**Product**
A power module holding one electronic switch: an insulated-gate bipolar transistor (IGBT) with an antiparallel diode.

**Who needs it**
Builders of converters on 690 V mains. The module goes into closed cabinets and is replaced on site, with the power off.

**Volume**
50,000 a year.

**Fits existing equipment** (x along the length, y across, from the base centre; heights from the heat sink)
- Heat sink: footprint 106.4 x 61.4 mm; four M6 screws on 93 x 48 mm, holes 6.4 mm, up to 6 N m.
- Busbars: M6 screws at (0, 0) for the emitter and (29, 0) for the collector; contact faces at 35.5 mm; up to 5 N m; screws reach 11 mm below the face.
- Driver leads: M4 screws at (-20, -20) for the gate and (-44, 0) for the auxiliary emitter; faces at about 25 mm; up to 2 N m; screws reach 8 mm below the face.
- Keep a third M4 place at (-27, 21) free for a later auxiliary collector contact.

**Electrical targets**
- Withstand 1,500 V switching peaks.
- Carry 180 A continuously in either direction, with the case at 80 °C and the chips no hotter than 150 °C.
- Circuit to heat sink: 4 kV AC for one minute.
- At least 20 mm over the surface between the power terminals.
- At least 18 mm through air from any terminal to the base or its fixings.

**Mechanical and safety targets**
- Each power terminal takes 100 N from its busbar in any direction.
- Mass no more than 450 g.
- Enclosure to UL 94 V-0.
- Static must not damage the gate between our factory and the fitting of the driver. Whatever protects it comes off by hand.
- All screws are reached from above.

**Design reasoning**

**What the brief comes down to**

Three demands pull against each other. Over 600 W must leave through the base, 4 kV must not, and busbars may pull at terminals whose other ends are soldered to brittle ceramic. Positions are from the base centre, heights from the heat sink.

**1. Four equal cells carry the current**

Chips rated 1,700 V leave 200 V above the switching peaks. Three 50 A IGBTs give only 150 A, so I use four, for 200 A. Each has a 75 A diode for reverse current. Two cells sit on each of two substrates.

At 180 A and an estimated drop of 3.4 V, the conduction loss is 180 x 3.4 = 612 W.

**2. Thin alumina parts the circuit from the sink**

Each substrate is 0.38 mm alumina with 0.3 mm copper bonded to both faces. The test voltage gives 4 / 0.38 = 10.5 kV/mm, and alumina bears 15 or more. A 0.63 mm tile would be safer, but under four 10 x 10 mm chips the extra 0.25 mm could add up to 0.00025 / (24 x 0.0004) x 612 = 16 K.

One tile for all four cells would be about 71 mm long. Cooling from 227 °C, copper shrinks more than alumina by up to 10 millionths per kelvin. That is 0.07 mm at the ends of a 71 mm tile and 0.036 mm at the ends of a 35 mm one. With only 0.2 mm of solder to take it, I choose two tiles of 35 x 50 mm.

**3. A 3 mm copper baseplate, pressed with a bow**

Copper spreads the heat and takes solder. A 5 mm plate would be stiffer but adds about 113 g, bringing the module to 483 g, over the limit.

Soldering pulls the plate hollow, which would leave a gap under the chips. So it is pressed convex towards the sink to a radius of 4.5 m, or 52.3² / (2 x 4,500) = 0.30 mm from centre to holes. Soldering takes out most of that and the bolts the rest.

**4. Seven bond wires a cell**

A diode's usable anode is 5.5 mm wide. Seven 0.4 mm aluminium wires at 0.75 mm pitch span 4.9 mm; an eighth would not fit. The 28 wires carry 180 / 28 = 6.4 A each. Each runs from IGBT to diode to emitter track.

**5. The gate has its own return**

The auxiliary emitter connects to the IGBTs through its own wires and tracks, so the voltage drop in the main emitter terminal stays out of the gate circuit. Each gate has a 10 ohm resistor chip to damp ringing between the parallel IGBTs.

**6. Terminals are soldered first and held by the housing afterwards**

Terminals moulded into the housing would save the potting. But the housing would then have to pass through the solder oven at 227 °C, about where PBT melts.

So the copper terminals are soldered with their tabs upright. The housing comes down over them, and epoxy locks each riser into a sleeve. A main riser is held over 15.5 mm and keyed by resin through a 2 mm hole. If the bond let go, 100 N would put 100 / (2 x 3.14) = 16 MPa of shear on that key. A level run below each riser flexes with heat and spares the feet.

The main strip is 16 x 1.5 mm. Its smallest section below the busbar contact, at the key hole, is 21 mm², so 180 A gives 8.6 A/mm². In a strap of at most 120 mm, cooled at both ends, that warms the middle by at most about 0.000022 x 8.6² x 120² / (8 x 0.39) = 7.5 K, which is harmless. The two main cross bars lie 1.5 mm apart, one over the other, which lowers the inductance.

**7. The screws pull on metal**

Each tab is folded over a captive steel nut. Tightening draws the nut up against the tab, so the plastic pocket resists only turning. Blind wells reach 12.5 mm below the main contact faces and 9.3 mm below the control ones.

At the base, four brass bushes stand 0.2 mm above the housing's ears and carry the bolt force past the plastic. A bolt at 6 N m pulls about 6 / (0.2 x 0.006) = 5 kN. That gives 193 MPa in the bush's 25.9 mm² neck and 156 MPa on the copper below.

**8. Gel inside, a groove outside**

Silicone gel to 17 mm covers all chips, wires and cross bars. Air above lets it swell.

The main tabs are 13 mm apart. A groove 6.8 mm wide and 5.3 mm deep stretches the surface path to about 23 mm. The spare M4 place is an island with a 3.5 mm deep trench on three sides. Gel is poured through a hole in the floor of its nut pocket, which a silicone plug with a breathing groove then closes.

**Making the pieces at 50,000 a year**

- Baseplate: blanked from half-hard copper strip, bowed, countersunk, nickel plated.
- Terminals: stamped from copper strip, half-hard for the two main ones, one thickness each, nickel plated.
- Housing: injection moulded in PBT-GF30 V0 round the bushes. The long walls have 0.5 to 1 degree of draft, and towers and sleeves are cored along the pull.
- Bushes: cold headed in brass, nickel plated.
- Ceramics: tape cast and fired. Their coppers are blanked with round corners before bonding.
- Bond wires: formed from the spool.
- Plug: pressed in silicone.
- Shorting foil: cut from copper tape.
- Bought: chips, resistors, solder preforms, ISO 4032 nuts.

**Assembly**

1. Bond the coppers to the ceramics.
2. Solder chips and resistors with an alloy melting at 290 °C, then bond the wires.
3. Solder substrates and terminals to the baseplate and tracks at 227 °C, so the chip joints stay solid.
4. Glue on the housing. Funnels catch tabs up to 1.4 mm out of place. Flare the bushes under the baseplate.
5. Pot the four risers and cure.
6. Pour and cure the gel, then fit the plug.
7. Drop in the nuts and fold the tabs.
8. Test, then stick the foil across gate and auxiliary emitter.

**Check against the brief**

- Heat sink, busbar and driver positions: met. Main faces are at 35.5 mm, control faces at 24.8 mm.
- Screw reach: met, 12.5 and 9.3 mm.
- Base screws at 6 N m: to be tested, because of the 193 MPa in the bush neck. The brass must be specified to yield above that after heading, and the baseplate to yield above 156 MPa after the solder oven.
- Terminal screws at 5 and 2 N m: to be tested in the plastic pockets.
- Third M4 place: kept free. The later variant needs a riser slot, a screw well and another gel filler in the mould.
- 1,500 V peaks: met at the chips, which bear 1,700 V. For peaks measured at the terminals, the module's own inductance may add no more than 200 V at turn-off, which is still to be measured.
- 180 A at 150 °C: to be tested. An estimated 0.07 K/W puts the IGBTs at 80 + 612 x 0.07 = 123 °C, leaving about 390 W for switching loss. The diodes are smaller and need their own test with reverse current.
- 4 kV: 10.5 kV/mm in the ceramic; each module to be tested.
- 20 mm over the surface: met, about 23 mm.
- 18 mm through air to base and fixings: met, about 20 mm to the heads of M6 socket screws.
- 100 N on a power terminal: to be tested. An upward pull at the screw, 10 mm from the riser, puts 100 x 10 / (16 x 1.5² / 6) = 167 MPa on the fold, so soft strip would yield. Both main terminals are therefore of half-hard strip, which yields at about 250 MPa when new. Before release, the test has to show that the solder oven doesn't soften it too far and that the fold doesn't crack.
- Mass: met, 370 g.
- V-0 enclosure: met by the housing compound, usually listed from about 0.8 mm; the thinnest wall is 1.4 mm. The plug and the epoxy, which close its openings, are still to be tested.
- Static: met by the foil, which peels off by hand.
- Screws from above: met, eight in all.

**Weak spots still open**

- The bow depends on how far the solder relaxes. It needs a trial lot, by which the pressing radius must be corrected.
- The collector tab stands off centre. Steady current divides evenly between the substrates, but a fast edge may split about 57 to 43. The extra switching loss in the busier cells has to be worked out; if they overheat, the collector's cross bar must be reshaped.
- Emitter and gate tabs are only about 13 mm apart through air. They differ by no more than 20 V in service, but a buyer who wants 14 mm between any two terminals will find this short, and likewise the 13 mm between the main tabs, which bear the switching peaks. The buyer has yet to be asked; wider gaps would take narrower tabs.

design.py (build123d, millimetres) builds the pieces and their assembly, and ends with product, the parts list, where each made piece names the folder of its shop programs. Its other words: bodies: what moves as one, the first standing still; joins: how the copies of a body hold; order: each copy with the way it comes from, and how far; stands: false if it is held, hung or bolted down; mounted: what a wall, door or bench holds; set: formed after fitting; part_of: the larger machine; in_place: wound, tied or threaded where it sits; yearly: how many are made in a year; spec: the ratings, loads, sizes and flows of such a product; tools: tool points with their payload.

FILE: design.py
"""Single-switch IGBT power module, 1700 V 200 A, in the 62 mm package."""
from math import atan2, copysign, degrees
from types import SimpleNamespace as Sizes

from build123d import *


# Baseplate: mates with a heat sink as "module 62"
BASE_L, BASE_W, BASE_T, BASE_R = 106.4, 61.4, 3, 5
FIX_X, FIX_Y, FIX_D = 93, 48, 6.4
SEAT_D, SINK_D = 7.7, 9  # seat of a bush, countersunk from below for its flare
BOW_R = 4500  # pressed convex towards the sink, against the hollow that soldering makes

# Housing
CASE_L, CASE_W, WALL, DRAFT = 106, 61, 2, 1
EAR_Z, DECK_Z, TOWER_Z = 6.5, 24, 34
SEAM_H, SEAM_DEPTH = 0.5, 0.6  # rebate for the bead of silicone glue, which runs inboard of the bushes
RECESS_X, RECESS_Y, RECESS_R = 39.3, 17, 7  # room for the fixing bolts
TOWER_L, TOWER_W, TOWER_R = 49.5, 27, 0.8
GROOVE_W, GROOVE_DEPTH = 6.8, 5.3
LIP_W, LIP_H = 4, 0.5  # raised edge of the towers, behind the tabs' tips
EDGE_R = 0.3
TOWER_WALL, BOSS_WALL, INSIDE_R = 1.6, 1.4, 0.8
ROOF_Z = DECK_Z - WALL
SPARE_X, SPARE_Y = -27, 21  # empty place of an auxiliary collector
TRENCH_W, TRENCH_Y, TRENCH_R = 18.4, (9, 27.5), 3
ISLAND_W, ISLAND_Y = 11.5, 15
TRENCH_DEPTH = 3.5
# Each riser is potted in a sleeve that dips into the gel and ends in a funnel
SLEEVE_Z, SLOT_PLAY, FUNNEL = 16, 0.4, 1

# The gel goes in through the floor of the spare pocket. A plug with a breathing groove shuts it
FILLER_D, FILLER_Z = 4.5, ROOF_Z - TRENCH_DEPTH
PLUG_HEAD_D, PLUG_HEAD_H, BARB, BARB_H = 6.5, 1, 0.4, 1
BREATHER_W, BREATHER_DEPTH = 1, 0.2

# Bush: a hollow rivet, moulded into its ear and flared under the baseplate
COLLAR_D, MOUTH = 9.6, 0.4
BUSH_Z = EAR_Z + 0.2  # the bolt's washer stays off the plastic
COLLAR_H, NECK_D, SPIGOT_D, FLANGE_D, FLANGE_H = 1, 8.6, 7.4, 10, 1
BUSH_SHORT = 0.2  # the flare stays clear of the heat sink

# Two direct-bonded copper substrates
SUBSTRATE_X = (-18, 18)
CERAMIC_L, CERAMIC_W, CERAMIC_T = 35, 50, 0.38
SOLDER_T, JOINT_T = 0.2, 0.1  # solder under a substrate, and under chips and feet
COPPER_T, COPPER_R, BACK_MARGIN = 0.3, 1, 1
TRACK_L = 31
GATE_TRACK_Y, SENSE_TRACK_Y = (-23, -19), (-18, -14)
COLLECTOR_TRACK_Y, EMITTER_TRACK_Y = (-12.5, 12.5), (14, 23)
BACK_Z = BASE_T + SOLDER_T
CERAMIC_Z = BACK_Z + COPPER_T
TRACK_Z = CERAMIC_Z + CERAMIC_T
CHIP_Z = TRACK_Z + COPPER_T + JOINT_T

# Four cells of 50 A, each an IGBT, a diode and a gate resistor
CELL_OFFSET = 10
CELL_X = [x + side * CELL_OFFSET for x in SUBSTRATE_X for side in (-1, 1)]
CHIP_T, IGBT_W, DIODE_W, RESISTOR_W = 0.3, 10, 7.5, 2.5
IGBT_Y, DIODE_Y, RESISTOR_Y = -6.5, 6.5, sum(GATE_TRACK_Y) / 2
GATE_PAD_W, GATE_PAD_Y, PAD_GAP, PAD_T = 1.8, -2.5, 0.2, 0.05  # inside the guard rings, which take 1 mm of the edge

# Bond wires: diameter, length of a bond, height of the loops, each bond as (y, height)
WIRES, WIRE_PITCH, SENSE_WIRE_X = 7, 0.75, 3  # the row of bonds lies inside the diode's guard rings
WIRE_X = [(n - (WIRES - 1) / 2) * WIRE_PITCH for n in range(WIRES)]
BOND_SINK, LOOP_RUN, LOOP_R = 0.02, 1.8, 0.8
TRACK_BOND_Y, CONTROL_BOND_Y = 17, IGBT_Y + GATE_PAD_Y
POWER_WIRE = Sizes(d=0.4, foot=1.6, loop=1.7, bonds=[(IGBT_Y, CHIP_T), (DIODE_Y, CHIP_T), (TRACK_BOND_Y, -JOINT_T)])
GATE_WIRE = Sizes(d=0.3, foot=1, loop=2.5, bonds=[(RESISTOR_Y, CHIP_T), (CONTROL_BOND_Y, CHIP_T)])
SENSE_WIRE = Sizes(d=0.3, foot=1, loop=2.5, bonds=[(sum(SENSE_TRACK_Y) / 2, -JOINT_T), (CONTROL_BOND_Y, CHIP_T)])

# Screw tabs for M6 busbars and M4 ring lugs. The riser stands before the hole, the tip behind it
MAIN_TAB = Sizes(t=1.5, r=1.5, w=16, hole=6.6, riser=10, tip=8.5, z=TOWER_Z)
SMALL_TAB = Sizes(t=0.8, r=0.8, w=9, hole=4.6, riser=5.8, tip=6, z=DECK_Z)
HOLE_STRETCH = 0.6  # the holes are oblong, for the scatter of the fold
KEY_D = 2  # hole in a riser that keys it into its potting
# Pockets for ISO 4032 nuts, each over a blind well for the screw's tip
M6 = Sizes(d=6, flats=10, h=5.2, play=0.3, well=11, turn=30)
M4 = Sizes(d=4, flats=7, h=3.2, play=0.2, well=8.5, turn=0)
WELL_PLAY = 0.6

# Terminals: the tab's hole at x, y. Under the riser a level run with a cross bar flexes
# with the heat, and carries a leg and foot for each substrate. The two main bars lie
# close over each other, which lowers the inductance and evens it between the substrates
EMITTER = Sizes(tab=MAIN_TAB, nut=M6, x=0, y=0,
                run_z=14.5, bar_y=(-6.5, 12), legs_x=SUBSTRATE_X, leg_y=15.5, leg_w=12, foot=4.5)
COLLECTOR = Sizes(tab=MAIN_TAB, nut=M6, x=29, y=0,
                  run_z=11.5, bar_y=(-6.5, 9), legs_x=SUBSTRATE_X, leg_y=12.5, leg_w=11, foot=-7)
GATE = Sizes(tab=SMALL_TAB, nut=M4, x=-20, y=-20,
             run_z=12.5, bar_y=(-24, -20.5), legs_x=(-4.6, 4.6), leg_y=-18.8, leg_w=3, foot=-2.4)
SENSE = Sizes(tab=SMALL_TAB, nut=M4, x=-44, y=0,
              run_z=9, bar_y=(-14, -9), legs_x=SUBSTRATE_X, leg_y=-18.2, leg_w=GATE.leg_w, foot=-GATE.foot)
TERMINALS = (EMITTER, COLLECTOR, GATE, SENSE)
TOWER_X = (EMITTER.x + COLLECTOR.x) / 2
POCKETS = [(s.nut, (s.x, s.y, s.tab.z)) for s in TERMINALS] + [(M4, (SPARE_X, SPARE_Y, DECK_Z))]

GEL_Z = 17  # level of the silicone gel, with air above for it to swell

# Shorting foil: lies on both small tabs and sags between them
FOIL_L, FOIL_W, FOIL_T, FOIL_R = 43, 12, 0.1, 2
FOIL_CORNER = 5.5
SAG, SAG_L, SAG_FLOOR = 0.7, 16, 6
FOIL_ANGLE = degrees(atan2(GATE.y - SENSE.y, GATE.x - SENSE.x))
FOIL_PATH = [(-FOIL_L / 2, 0), (-SAG_L / 2, 0), (-SAG_FLOOR / 2, -SAG),
             (SAG_FLOOR / 2, -SAG), (SAG_L / 2, 0), (FOIL_L / 2, 0)]


def band(x, width, span):
    """A rectangle centred on x, between two values of y."""
    with BuildSketch(mode=Mode.PRIVATE) as sketch:
        with Locations((x, sum(span) / 2)):
            Rectangle(width, abs(span[1] - span[0]))
    return sketch.sketch


def bent_strip(path, t, r, width):
    """Sheet of thickness t and inside radius r along a middle line in y, z."""
    with BuildPart(mode=Mode.PRIVATE) as strip:
        with BuildLine(Plane.YZ) as line:
            FilletPolyline(path, radius=r + t / 2)
        with BuildSketch(Plane(line.wire() @ 0, x_dir=(1, 0, 0), z_dir=line.wire() % 0)):
            Rectangle(width, t)
        sweep()
    return strip.part


def make_baseplate():
    # Drawn as mounted: soldering takes out most of the pressed bow, and the bolts the rest
    with BuildPart() as plate:
        with BuildSketch():
            RectangleRounded(BASE_L, BASE_W, BASE_R)
            with GridLocations(FIX_X, FIX_Y, 2, 2):
                Circle(SEAT_D / 2, mode=Mode.SUBTRACT)
        extrude(amount=BASE_T)
        chamfer(plate.edges().group_by(Axis.Z)[0].filter_by(lambda e: e.is_closed), (SINK_D - SEAT_D) / 2)
    return plate.part


def case_outline(inset=0):
    """Plan of the housing's wall, with the four corner recesses."""
    with BuildSketch(mode=Mode.PRIVATE) as plan:
        Rectangle(CASE_L - 2 * inset, CASE_W - 2 * inset)
        with GridLocations(CASE_L, CASE_W, 2, 2):
            RectangleRounded(CASE_L - 2 * (RECESS_X - inset), CASE_W - 2 * (RECESS_Y - inset),
                             RECESS_R + inset, mode=Mode.SUBTRACT)
        if inset:
            fillet(plan.vertices().group_by(lambda v: abs(v.X))[-1], WALL)
            fillet(plan.vertices().group_by(lambda v: abs(v.Y))[-1], WALL)
    return plan.sketch


def sleeve_plan(tab, margin=0):
    """A riser's slot seen from above, widened by a margin."""
    with BuildSketch(mode=Mode.PRIVATE) as plan:
        with Locations((0, -tab.riser)):
            Rectangle(tab.w + 2 * (SLOT_PLAY + margin), tab.t + 2 * (SLOT_PLAY + margin))
    return plan.sketch


def riser_slot(tab):
    """From the start of the fold it widens downward, so that a pull wedges the potting tight"""
    with BuildPart(mode=Mode.PRIVATE) as slot:
        with BuildSketch(Plane.XY.offset(tab.z - tab.r)):
            add(sleeve_plan(tab))
        extrude(amount=SLEEVE_Z - tab.z + tab.r, taper=-DRAFT / 2)
        with BuildSketch(Plane.XY.offset(SLEEVE_Z)):
            add(sleeve_plan(tab, FUNNEL))
        extrude(amount=FUNNEL, taper=45)
    return slot.part


def case_hollow():
    """The room inside the housing"""
    with BuildPart(mode=Mode.PRIVATE) as room:
        with BuildSketch(Plane.XY.offset(BASE_T)):
            add(case_outline(WALL))
        extrude(amount=ROOF_Z - BASE_T, taper=DRAFT)
        fillet(room.edges().group_by(Axis.Z)[-1], INSIDE_R)
        # Cored towers
        with BuildSketch(Plane((TOWER_X, 0, ROOF_Z))):
            RectangleRounded(TOWER_L - 2 * TOWER_WALL, TOWER_W - 2 * TOWER_WALL, INSIDE_R)
        extrude(amount=TOWER_Z - DECK_Z, taper=DRAFT)
        with BuildSketch(Plane((TOWER_X, 0, TOWER_Z))):
            Rectangle(GROOVE_W + 2 * TOWER_WALL, TOWER_W)
        extrude(amount=-GROOVE_DEPTH - WALL, taper=DRAFT, mode=Mode.SUBTRACT)
        # Walls and floor of the trench, cored behind the spare pocket
        with BuildSketch(Plane.XY.offset(ROOF_Z)) as pad:
            add(band(SPARE_X, TRENCH_W + 2 * WALL, (TRENCH_Y[0] - WALL, CASE_W / 2)))
            fillet(pad.vertices().group_by(Axis.Y)[0], TRENCH_R + WALL)
            add(band(SPARE_X, ISLAND_W - 2 * WALL, (SPARE_Y + M4.flats / 2 + WALL, CASE_W)), mode=Mode.SUBTRACT)
        extrude(amount=-TRENCH_DEPTH, taper=DRAFT, mode=Mode.SUBTRACT)
        # Bosses round the nut pockets and screw wells, sleeves round the risers
        for nut, top in POCKETS:
            with BuildSketch(Plane(top)):
                RegularPolygon((nut.flats + nut.play) / 2 + BOSS_WALL, 6, major_radius=False, rotation=nut.turn)
            extrude(amount=-nut.h - nut.play - BOSS_WALL, taper=DRAFT, mode=Mode.SUBTRACT)
        for s in TERMINALS:
            with BuildSketch(Plane((s.x, s.y, s.tab.z))):
                Circle((s.nut.d + WELL_PLAY) / 2 + BOSS_WALL)
            extrude(amount=-s.nut.well - BOSS_WALL, taper=DRAFT, mode=Mode.SUBTRACT)
            with BuildSketch(Plane((s.x, s.y, s.tab.z))):
                add(sleeve_plan(s.tab, WALL))
            extrude(amount=SLEEVE_Z - s.tab.z, taper=DRAFT / 2, mode=Mode.SUBTRACT)
            with Locations((s.x, s.y)):
                add(riser_slot(s.tab))
    return room.part


def make_housing():
    seam_z = BASE_T + SEAM_H
    with BuildPart() as case:
        # Body, ears and rim
        with BuildSketch(Plane.XY.offset(seam_z)):
            add(case_outline())
        extrude(amount=DECK_Z - seam_z, taper=DRAFT)
        fillet(case.edges().group_by(Axis.Z)[-1], EDGE_R)
        with BuildSketch(Plane.XY.offset(seam_z)):
            RectangleRounded(CASE_L, CASE_W, BASE_R)
        extrude(amount=EAR_Z - seam_z, taper=DRAFT)
        with BuildSketch(Plane.XY.offset(BASE_T)):
            add(case_outline(SEAM_DEPTH))
        extrude(amount=SEAM_H)
        # Towers and their lip, parted by the creepage groove
        with BuildSketch(Plane((TOWER_X, 0, DECK_Z))):
            RectangleRounded(TOWER_L, TOWER_W, TOWER_R + EDGE_R)
        extrude(amount=TOWER_Z - DECK_Z, taper=DRAFT)
        fillet(case.edges().group_by(Axis.Z)[-1], TOWER_R)
        with BuildSketch(Plane((TOWER_X, (TOWER_W - LIP_W) / 2, DECK_Z))):
            RectangleRounded(TOWER_L, LIP_W, TOWER_R + EDGE_R)
        extrude(amount=TOWER_Z + LIP_H - DECK_Z, taper=DRAFT)
        fillet(case.edges().group_by(Axis.Z)[-1], EDGE_R)
        with BuildSketch(Plane((TOWER_X, 0, TOWER_Z + LIP_H))):
            Rectangle(GROOVE_W, CASE_W)
        extrude(amount=-GROOVE_DEPTH - LIP_H, taper=DRAFT, mode=Mode.SUBTRACT)
        # Creepage trench round the spare place
        with BuildSketch(Plane.XY.offset(DECK_Z)) as trench:
            add(band(SPARE_X, TRENCH_W, TRENCH_Y))
            fillet(trench.vertices().group_by(Axis.Y)[0], TRENCH_R)
            add(band(SPARE_X, ISLAND_W, (ISLAND_Y, CASE_W)), mode=Mode.SUBTRACT)
        extrude(amount=-TRENCH_DEPTH, taper=DRAFT, mode=Mode.SUBTRACT)
        add(case_hollow(), mode=Mode.SUBTRACT)
        # Nut pockets and gel filler
        for nut, top in POCKETS:
            with BuildSketch(Plane(top)):
                RegularPolygon((nut.flats + nut.play) / 2, 6, major_radius=False, rotation=nut.turn)
            extrude(amount=-nut.h - nut.play, taper=DRAFT / 2, mode=Mode.SUBTRACT)
        with Locations((SPARE_X, SPARE_Y, DECK_Z)):
            Hole(FILLER_D / 2)
        # Screw wells, and the mouths of the slots; each tab is folded over the rounded rear edge
        for s in TERMINALS:
            with BuildSketch(Plane((s.x, s.y, s.tab.z))):
                Circle((s.nut.d + WELL_PLAY) / 2)
            extrude(amount=-s.nut.well, taper=DRAFT, mode=Mode.SUBTRACT)
            with BuildSketch(Plane((s.x, s.y, s.tab.z))):
                add(sleeve_plan(s.tab))
            extrude(amount=-s.tab.r, mode=Mode.SUBTRACT)
            rear_y = s.y - s.tab.riser + s.tab.t / 2 + SLOT_PLAY
            fillet(case.edges().sort_by_distance((s.x, rear_y, s.tab.z))[0], s.tab.r - SLOT_PLAY)
        # Moulded round the bushes
        with GridLocations(FIX_X, FIX_Y, 2, 2):
            Hole(NECK_D / 2)
            add(make_bush(), mode=Mode.SUBTRACT)
    return case.part


def make_bush():
    """Collar and flange hold the ear between them. The bolt's force, and that of flaring, pass through brass only."""
    flange_z, collar_z = BASE_T + FLANGE_H, BUSH_Z - COLLAR_H
    with BuildPart() as bush:
        with BuildSketch(Plane.XZ) as section:
            Polygon((FIX_D / 2, BUSH_SHORT), (SINK_D / 2 - BUSH_SHORT, BUSH_SHORT),
                    (SPIGOT_D / 2, (SINK_D - SPIGOT_D) / 2), (SPIGOT_D / 2, BASE_T), (FLANGE_D / 2, BASE_T),
                    (FLANGE_D / 2, flange_z), (NECK_D / 2, flange_z), (NECK_D / 2, collar_z),
                    (COLLAR_D / 2, collar_z), (COLLAR_D / 2, BUSH_Z), (FIX_D / 2, BUSH_Z), align=None)
            chamfer(section.vertices().group_by(Axis.X)[0], MOUTH)
        revolve()
    return bush.part


def make_filler_plug():
    shank, head_z = FILLER_D / 2, DECK_Z - M4.h - M4.play - FILLER_Z
    with BuildPart() as plug:
        with BuildSketch(Plane.XZ):
            Polygon((0, -BARB_H), (shank - BARB, -BARB_H), (shank + BARB, 0), (shank, 0), (shank, head_z),
                    (PLUG_HEAD_D / 2, head_z), (PLUG_HEAD_D / 2, head_z + PLUG_HEAD_H), (0, head_z + PLUG_HEAD_H),
                    align=None)
        revolve()
        # Breathing groove up the shank and out under the head
        with BuildSketch(Plane((shank - BREATHER_DEPTH, 0, -BARB_H))):
            Rectangle(shank, BREATHER_W, align=(Align.MIN, Align.CENTER))
        extrude(amount=BARB_H + head_z + BREATHER_DEPTH, mode=Mode.SUBTRACT)
    return plug.part


def make_ceramic():
    with BuildPart() as tile:
        with BuildSketch():
            Rectangle(CERAMIC_L, CERAMIC_W)
        extrude(amount=CERAMIC_T)
    return tile.part


def foil_pad(length, width, t=COPPER_T):
    # The copper is blanked before it is bonded, not etched afterwards
    with BuildPart() as pad:
        with BuildSketch():
            RectangleRounded(length, width, COPPER_R)
        extrude(amount=t)
    return pad.part


def make_back_copper():
    return foil_pad(CERAMIC_L - 2 * BACK_MARGIN, CERAMIC_W - 2 * BACK_MARGIN)


def make_solder_preform():
    return foil_pad(CERAMIC_L - 2 * BACK_MARGIN, CERAMIC_W - 2 * BACK_MARGIN, SOLDER_T)


def make_joint(width, length):
    """The solder under a chip or a foot."""
    with BuildPart() as joint:
        with BuildSketch():
            Rectangle(width, length)
        extrude(amount=-JOINT_T)
    return joint.part


def make_collector_track():
    return foil_pad(TRACK_L, COLLECTOR_TRACK_Y[1] - COLLECTOR_TRACK_Y[0])


def make_emitter_track():
    return foil_pad(TRACK_L, EMITTER_TRACK_Y[1] - EMITTER_TRACK_Y[0])


def make_control_track():
    return foil_pad(TRACK_L, GATE_TRACK_Y[1] - GATE_TRACK_Y[0])


def make_chip(width):
    with BuildPart() as chip:
        with BuildSketch():
            Rectangle(width, width)
        extrude(amount=CHIP_T)
    return chip.part


def make_igbt_chip():
    """Collector below; emitter on top, round a small gate pad."""
    with BuildPart() as chip:
        add(make_chip(IGBT_W))
        with BuildSketch(Plane((0, GATE_PAD_Y, CHIP_T))):
            Rectangle(GATE_PAD_W + 2 * PAD_GAP, GATE_PAD_W + 2 * PAD_GAP)
            Rectangle(GATE_PAD_W, GATE_PAD_W, mode=Mode.SUBTRACT)
        extrude(amount=-PAD_T, mode=Mode.SUBTRACT)
    return chip.part


def wire_path(wire):
    """Middle line in y, z: a flat foot at each bond and a loop from one to the next."""
    path = []
    for y, z in wire.bonds:
        heel, toe, low = y - wire.foot / 2, y + wire.foot / 2, z + wire.d / 2 - BOND_SINK
        path += [(heel - LOOP_RUN, wire.loop), (heel, low), (toe, low), (toe + LOOP_RUN, wire.loop)]
    return path[1:-1]


def bond_wire(wire):
    path = wire_path(wire)
    with BuildPart() as loop:
        with BuildLine(Plane.YZ):
            FilletPolyline(path, radius=LOOP_R)
        with BuildSketch(Plane((0, *path[0]), z_dir=(0, 1, 0))):
            Circle(wire.d / 2)
        sweep()
    return loop.part


def make_power_wire():
    return bond_wire(POWER_WIRE)


def make_gate_wire():
    return bond_wire(GATE_WIRE)


def make_sense_wire():
    return bond_wire(SENSE_WIRE)


def terminal_path(s):
    """Corners of a terminal's middle line in y, z: tip, fold, knee, hip, heel, toe."""
    top, low, riser_y = s.tab.z + s.tab.t / 2, CHIP_Z + s.tab.t / 2, s.y - s.tab.riser
    toe_y = s.leg_y + copysign(s.tab.r + s.tab.t / 2, s.foot) + s.foot
    return [(s.y + s.tab.tip, top), (riser_y, top), (riser_y, s.run_z),
            (s.leg_y, s.run_z), (s.leg_y, low), (toe_y, low)]


def bar_ends(s):
    """The cross bar reaches from the riser to both legs."""
    return (min(s.x - s.tab.w / 2, s.legs_x[0] - s.leg_w / 2),
            max(s.x + s.tab.w / 2, s.legs_x[1] + s.leg_w / 2))


def key_z(tab):
    """Half way up the potting."""
    return (GEL_Z + tab.z - tab.r) / 2


def terminal(s):
    tab, path, (left, right) = s.tab, terminal_path(s), bar_ends(s)
    middle = (sum(s.bar_y) / 2, s.run_z)
    with BuildPart() as strap:
        # Tab and riser, legs, cross bar
        with Locations((s.x, 0, 0)):
            add(bent_strip([*path[:3], middle], tab.t, tab.r, tab.w))
        with Locations([(x, 0, 0) for x in s.legs_x]):
            add(bent_strip([middle, *path[3:]], tab.t, tab.r, s.leg_w))
        with BuildSketch(Plane.XY.offset(s.run_z)):
            add(band((left + right) / 2, right - left, s.bar_y))
        extrude(amount=tab.t / 2, both=True)
        # Round inside corners, key hole, screw hole
        corners = strap.edges().filter_by(Axis.Z).filter_by_position(Axis.Z, s.run_z - tab.t, s.run_z + tab.t)
        fillet(corners.filter_by_position(Axis.X, left + tab.t, right - tab.t), tab.t / 2)
        with BuildSketch(Plane.XZ.offset(tab.riser - s.y)), Locations((s.x, key_z(tab))):
            Circle(KEY_D / 2)
        extrude(amount=tab.t, both=True, mode=Mode.SUBTRACT)
        with BuildSketch(Plane((s.x, s.y, tab.z))):
            SlotCenterToCenter(HOLE_STRETCH, tab.hole, rotation=90)
        extrude(amount=tab.t, mode=Mode.SUBTRACT)
    return strap.part


def make_collector_terminal():
    return terminal(COLLECTOR)


def make_emitter_terminal():
    return terminal(EMITTER)


def make_gate_terminal():
    return terminal(GATE)


def make_auxiliary_emitter_terminal():
    return terminal(SENSE)


def potting(tab):
    """Epoxy that locks a riser in its sleeve: the housing takes the fold and the busbar's forces"""
    with BuildPart() as resin:
        add(riser_slot(tab))
        split(bisect_by=Plane.XY.offset(GEL_Z))
        with BuildSketch(Plane.XZ.offset(tab.riser)), Locations((0, key_z(tab))):
            Rectangle(tab.w, tab.z)
            Circle(KEY_D / 2, mode=Mode.SUBTRACT)
        extrude(amount=tab.t / 2, both=True, mode=Mode.SUBTRACT)
    return resin.part


def make_main_potting():
    return potting(MAIN_TAB)


def make_control_potting():
    return potting(SMALL_TAB)


def make_nut(nut):
    with BuildPart() as body:
        with BuildSketch():
            hexagon = RegularPolygon(nut.flats / 2, 6, major_radius=False)
        extrude(amount=nut.h)
        with BuildSketch(Plane.XZ) as section:
            with Locations((nut.d / 2, 0)):
                Rectangle(hexagon.radius - nut.d / 2, nut.h, align=Align.MIN)
            chamfer(section.vertices().group_by(Axis.X)[-1], hexagon.radius - hexagon.apothem)
        revolve(mode=Mode.INTERSECT)
    return body.part


def make_shorting_foil():
    with BuildPart() as foil:
        add(bent_strip(FOIL_PATH, FOIL_T, FOIL_R, FOIL_W))
        chamfer(foil.edges().filter_by(Axis.Z).group_by(Axis.Y)[-1].sort_by(Axis.X)[0], FOIL_CORNER)
    return foil.part


def on_substrates(piece, z, *spans):
    return [Location((x, sum(span) / 2, z)) * piece for x in SUBSTRATE_X for span in spans or [(0, 0)]]


def in_cells(piece, y=0, offsets=(0,)):
    return [Location((x + offset, y, CHIP_Z)) * piece for x in CELL_X for offset in offsets]


def under_feet(*terminals):
    return [Location((x, terminal_path(s)[-1][0] - s.foot / 2, CHIP_Z)) * make_joint(s.leg_w, abs(s.foot))
            for s in terminals for x in s.legs_x]


def circuit():
    """The copies that make up the two substrates, each in its place."""
    return Sizes(
        preforms=on_substrates(make_solder_preform(), BASE_T),
        backs=on_substrates(make_back_copper(), BACK_Z),
        ceramics=on_substrates(make_ceramic(), CERAMIC_Z),
        collector_tracks=on_substrates(make_collector_track(), TRACK_Z, COLLECTOR_TRACK_Y),
        emitter_tracks=on_substrates(make_emitter_track(), TRACK_Z, EMITTER_TRACK_Y),
        control_tracks=on_substrates(make_control_track(), TRACK_Z, GATE_TRACK_Y, SENSE_TRACK_Y),
        igbt_solder=in_cells(make_joint(IGBT_W, IGBT_W), IGBT_Y),
        diode_solder=in_cells(make_joint(DIODE_W, DIODE_W), DIODE_Y),
        resistor_solder=in_cells(make_joint(RESISTOR_W, RESISTOR_W), RESISTOR_Y),
        collector_solder=under_feet(COLLECTOR),
        emitter_solder=under_feet(EMITTER),
        control_solder=under_feet(GATE, SENSE),
        igbts=in_cells(make_igbt_chip(), IGBT_Y),
        diodes=in_cells(make_chip(DIODE_W), DIODE_Y),
        resistors=in_cells(make_chip(RESISTOR_W), RESISTOR_Y),
        power_wires=in_cells(make_power_wire(), offsets=WIRE_X),
        gate_wires=in_cells(make_gate_wire()),
        sense_wires=in_cells(make_sense_wire(), offsets=[SENSE_WIRE_X]))


def make_gel():
    covered = sum(vars(circuit()).values(), []) + [terminal(s) for s in TERMINALS]
    with BuildPart() as gel:
        add(case_hollow())
        split(bisect_by=Plane.XY.offset(GEL_Z), keep=Keep.BOTTOM)
        add(covered, mode=Mode.SUBTRACT)
    return gel.part


if __name__ == "__main__":
    inside, bush = circuit(), make_bush()
    foil_place = Location(((GATE.x + SENSE.x) / 2, (GATE.y + SENSE.y) / 2, DECK_Z + SMALL_TAB.t + FOIL_T / 2),
                          (0, 0, FOIL_ANGLE - 90))
    assembly = Compound(children=[
        Location() * make_baseplate(),  # Baseplate-1
        *inside.preforms,  # Solder preform
        *inside.backs,  # Back copper
        *inside.ceramics,  # Ceramic
        *inside.collector_tracks,  # Collector track
        *inside.emitter_tracks,  # Emitter track
        *inside.control_tracks,  # Control track
        *inside.igbt_solder,  # IGBT solder
        *inside.diode_solder,  # Diode solder
        *inside.resistor_solder,  # Resistor solder
        *inside.collector_solder,  # Collector solder
        *inside.emitter_solder,  # Emitter solder
        *inside.control_solder,  # Control solder
        *inside.igbts,  # IGBT chip
        *inside.diodes,  # Diode chip
        *inside.resistors,  # Gate resistor
        *inside.power_wires,  # Power wire
        *inside.gate_wires,  # Gate wire
        *inside.sense_wires,  # Sense wire
        Location() * make_collector_terminal(),  # Collector terminal-1
        Location() * make_emitter_terminal(),  # Emitter terminal-1
        Location() * make_gate_terminal(),  # Gate terminal-1
        Location() * make_auxiliary_emitter_terminal(),  # Auxiliary emitter terminal-1
        Location() * make_housing(),  # Housing-1
        *[place * bush for place in GridLocations(FIX_X, FIX_Y, 2, 2)],  # Bush
        *[Location((s.x, s.y)) * make_main_potting() for s in (EMITTER, COLLECTOR)],  # Main potting
        *[Location((s.x, s.y)) * make_control_potting() for s in (GATE, SENSE)],  # Control potting
        Location() * make_gel(),  # Gel-1
        Location((SPARE_X, SPARE_Y, FILLER_Z)) * make_filler_plug(),  # Filler plug-1
        *[Location((s.x, s.y, TOWER_Z - M6.h - M6.play), (0, 0, M6.turn)) * make_nut(M6)
          for s in (EMITTER, COLLECTOR)],  # Nut M6
        *[Location((s.x, s.y, DECK_Z - M4.h - M4.play)) * make_nut(M4) for s in (GATE, SENSE)],  # Nut M4
        foil_place * make_shorting_foil(),  # Shorting foil-1
    ])


def copies(name, numbers):
    return [f"{name}-{n}" for n in numbers]


def lower(names, travel=10):
    return {"put": names, "from": [0, 0, 1], "travel": travel}


def power_wires(cell):
    return copies("Power wire", range((cell - 1) * WIRES + 1, cell * WIRES + 1))


def substrate_joins(n):
    # Braze is the direct bond of copper to alumina, in a furnace with no filler
    # Weld is a cold ultrasonic wedge bond
    back, collector, emitter = f"Back copper-{n}", f"Collector track-{n}", f"Emitter track-{n}"
    pair = (2 * n - 1, 2 * n)
    gate, sense = copies("Control track", pair)
    joins = [[copper, f"Ceramic-{n}", "braze"] for copper in (back, collector, emitter, gate, sense)]
    soldered = [(back, f"Solder preform-{n}", "Baseplate-1"),
                ("Collector terminal-1", f"Collector solder-{n}", collector),
                ("Emitter terminal-1", f"Emitter solder-{n}", emitter),
                ("Gate terminal-1", f"Control solder-{n}", gate),
                ("Auxiliary emitter terminal-1", f"Control solder-{n + 2}", sense)]
    for cell in pair:
        igbt, diode, resistor = f"IGBT chip-{cell}", f"Diode chip-{cell}", f"Gate resistor-{cell}"
        soldered += [(igbt, f"IGBT solder-{cell}", collector), (diode, f"Diode solder-{cell}", collector),
                     (resistor, f"Resistor solder-{cell}", gate)]
        joins += [[wire, pad, "weld"] for wire in power_wires(cell) for pad in (igbt, diode, emitter)]
        joins += [[f"Gate wire-{cell}", pad, "weld"] for pad in (igbt, resistor)]
        joins += [[f"Sense wire-{cell}", pad, "weld"] for pad in (igbt, sense)]
    return joins + [[solder, side, "solder"] for upper, solder, under in soldered for side in (upper, under)]


def substrate_group(n):
    pair = (2 * n - 1, 2 * n)
    return {"group": f"substrate {n}", "steps": [
        {"put": [f"Back copper-{n}"]},
        lower([f"Ceramic-{n}"]),
        # A template on the tile's edges holds the tracks in their places through the furnace
        lower([f"Collector track-{n}", f"Emitter track-{n}", *copies("Control track", pair)]),
        lower(copies("IGBT solder", pair) + copies("Diode solder", pair) + copies("Resistor solder", pair)),
        lower(copies("IGBT chip", pair) + copies("Diode chip", pair) + copies("Gate resistor", pair)),
        lower([wire for cell in pair for wire in power_wires(cell)]),
        lower(copies("Gate wire", pair) + copies("Sense wire", pair))]}


def preform(alloy, width, length, t=JOINT_T):
    # Drawn as it is before it melts
    return {"bought": f"solder preform {alloy.name} {width} x {abs(length)} x {t}", "material": alloy.base,
            "finish": "tin", "grams": round(width * abs(length) * t * alloy.density / 1000, 3)}


# Two reflows: first the chips, whose solder melts at 290 C, then substrates and feet together, at 227 C
CHIP_ALLOY = Sizes(name="PbSn5Ag2.5", base="lead", density=11)
BASE_ALLOY = Sizes(name="SnCuNi", base="tin", density=7.4)
COPPER = {"material": "copper ETP", "finish": "copper"}
TERMINAL = {"material": "copper ETP", "finish": "nickel", "set": True}
BOND_WIRE = {"material": "aluminium 1350", "finish": "aluminium"}
EPOXY = {"material": "cast epoxy", "finish": "#dfded0 plastic"}
SILICON = {"material": "silicon with aluminium bond pads and a back of nickel and silver", "finish": "aluminium"}
BUSHES = copies("Bush", range(1, 5))
POTTED = {"Main potting-1": "Emitter terminal-1", "Main potting-2": "Collector terminal-1",
          "Control potting-1": "Gate terminal-1", "Control potting-2": "Auxiliary emitter terminal-1"}

product = {
    "name": "IGBT power module, single switch, 1700 V 200 A",
    "yearly": 50000,
    "part_of": "power converter",
    "stands": False, "mounted": ["Baseplate-1"],
    "pieces": {
        "Baseplate": {"folder": "baseplate", "material": "copper ETP", "finish": "nickel"},
        "Housing": {"folder": "housing", "material": "PBT-GF30 V0", "finish": "#dfded0 plastic"},
        "Bush": {"folder": "bush", "material": "brass C260", "finish": "nickel", "set": True},
        "Ceramic": {"folder": "ceramic", "material": "ceramic Al2O3", "finish": "white ceramic"},
        "Back copper": {"folder": "back_copper", **COPPER},
        "Collector track": {"folder": "collector_track", **COPPER},
        "Emitter track": {"folder": "emitter_track", **COPPER},
        "Control track": {"folder": "control_track", **COPPER},
        "Power wire": {"folder": "power_wire", **BOND_WIRE},
        "Gate wire": {"folder": "gate_wire", **BOND_WIRE},
        "Sense wire": {"folder": "sense_wire", **BOND_WIRE},
        "Collector terminal": {"folder": "collector_terminal", **TERMINAL},
        "Emitter terminal": {"folder": "emitter_terminal", **TERMINAL},
        "Gate terminal": {"folder": "gate_terminal", **TERMINAL},
        "Auxiliary emitter terminal": {"folder": "auxiliary_emitter_terminal", **TERMINAL},
        "Shorting foil": {"folder": "shorting_foil", **COPPER},
        "Gel": {"folder": "gel", "material": "silicone gel", "finish": "clear"},
        "Main potting": {"folder": "main_potting", **EPOXY},
        "Control potting": {"folder": "control_potting", **EPOXY},
        "Filler plug": {"folder": "filler_plug", "material": "silicone", "finish": "#dfded0 plastic"},
        "IGBT chip": {"bought": "IGBT chip 1700 V 50 A, 10 x 10 x 0.3", "grams": 0.07, **SILICON},
        "Diode chip": {"bought": "fast diode chip 1700 V 75 A, 7.5 x 7.5 x 0.3", "grams": 0.04, **SILICON},
        "Gate resistor": {"bought": "bondable resistor chip 10 ohm, 2.5 x 2.5 x 0.3", "grams": 0.005, **SILICON},
        "Solder preform": preform(BASE_ALLOY, CERAMIC_L - 2 * BACK_MARGIN, CERAMIC_W - 2 * BACK_MARGIN, SOLDER_T),
        "IGBT solder": preform(CHIP_ALLOY, IGBT_W, IGBT_W),
        "Diode solder": preform(CHIP_ALLOY, DIODE_W, DIODE_W),
        "Resistor solder": preform(CHIP_ALLOY, RESISTOR_W, RESISTOR_W),
        "Collector solder": preform(BASE_ALLOY, COLLECTOR.leg_w, COLLECTOR.foot),
        "Emitter solder": preform(BASE_ALLOY, EMITTER.leg_w, EMITTER.foot),
        "Control solder": preform(BASE_ALLOY, GATE.leg_w, GATE.foot),
        "Nut M6": {"bought": "ISO4032 M6"},
        "Nut M4": {"bought": "ISO4032 M4"},
    },
    "bodies": {"module": ["Baseplate-1"]},
    "joins": [
        *substrate_joins(1), *substrate_joins(2),
        ["Housing-1", "Baseplate-1", "glue"],  # silicone, which keeps the liquid gel in
        ["Gel-1", "Housing-1", "glue"],  # the gel clings by itself to all that it covers
        *[["Housing-1", bush, "overmould"] for bush in BUSHES],
        *[[bush, "Baseplate-1", "stake"] for bush in BUSHES],
        *[[resin, held, "glue"] for resin, riser in POTTED.items() for held in (riser, "Housing-1")],
        ["Filler plug-1", "Housing-1", "snap"],
        # The foil peels off before the driver is connected; its conductive adhesive is undrawn
        ["Shorting foil-1", "Gate terminal-1", "glue"],
        ["Shorting foil-1", "Auxiliary emitter terminal-1", "glue"],
    ],
    "order": [
        substrate_group(1), substrate_group(2),
        {"group": "case", "steps": [{"put": BUSHES}, lower(["Housing-1"])]},
        # A soldering fixture, pinned in the four seats, frames the substrates and holds each tab upright by its hole
        {"put": ["Baseplate-1"]},
        lower(copies("Solder preform", (1, 2))),
        lower(["@substrate 1"]), lower(["@substrate 2"]),
        lower(copies("Collector solder", (1, 2)) + copies("Emitter solder", (1, 2))
              + copies("Control solder", range(1, 5))),
        lower(["Gate terminal-1"], 30), lower(["Auxiliary emitter terminal-1"], 30),
        lower(["Collector terminal-1"], 40), lower(["Emitter terminal-1"], 40),
        # The funnels find the tabs; the spigots go in straight and are flared against an anvil on the collars
        lower(["@case"], 55),
        # The epoxy is a paste that doesn't sag, injected at the slots' mouths and cured before any gel is about
        {"put": list(POTTED), "in_place": "poured"},
        {"put": ["Gel-1"], "in_place": "poured"},
        lower(["Filler plug-1"]),
        # The tabs are folded over the nuts
        lower(copies("Nut M6", (1, 2)) + copies("Nut M4", (1, 2)), 30),
        lower(["Shorting foil-1"], 20),
    ],
    "spec": {
        "size": [BASE_L, BASE_W, TOWER_Z + MAIN_TAB.t], "grams": 370,
        # Volts are the blocking voltage; the fault current is borne for 10 microseconds only
        "volts": 1700, "amps": 200, "ka": 2, "watts_lost": 680, "cooling": "baseplate on a heat sink",
        # The main tabs are screw terminals with the hole of an M6 lug
        "mates": [["Baseplate-1", "module 62"], ["Collector terminal-1", "lug M6"], ["Emitter terminal-1", "lug M6"],
                  ["Nut M6-1", "M6"], ["Nut M6-2", "M6"], ["Nut M4-1", "M4"], ["Nut M4-2", "M4"]],
        # A busbar's lasting load presses towards the baseplate; fitting it may pull up or sideways
        "loads": [{"on": name, "newtons": 100, "way": way, "at": [s.x, s.y, TOWER_Z + MAIN_TAB.t]}
                  for name, s in (("Collector terminal-1", COLLECTOR), ("Emitter terminal-1", EMITTER))
                  for way in ([0, 0, -1], [0, 0, 1], [1, 0, 0])],
        "swap": {"pull": [0, 0, 1], "grip": "Housing-1", "live": False, "tools": True},
    },
}
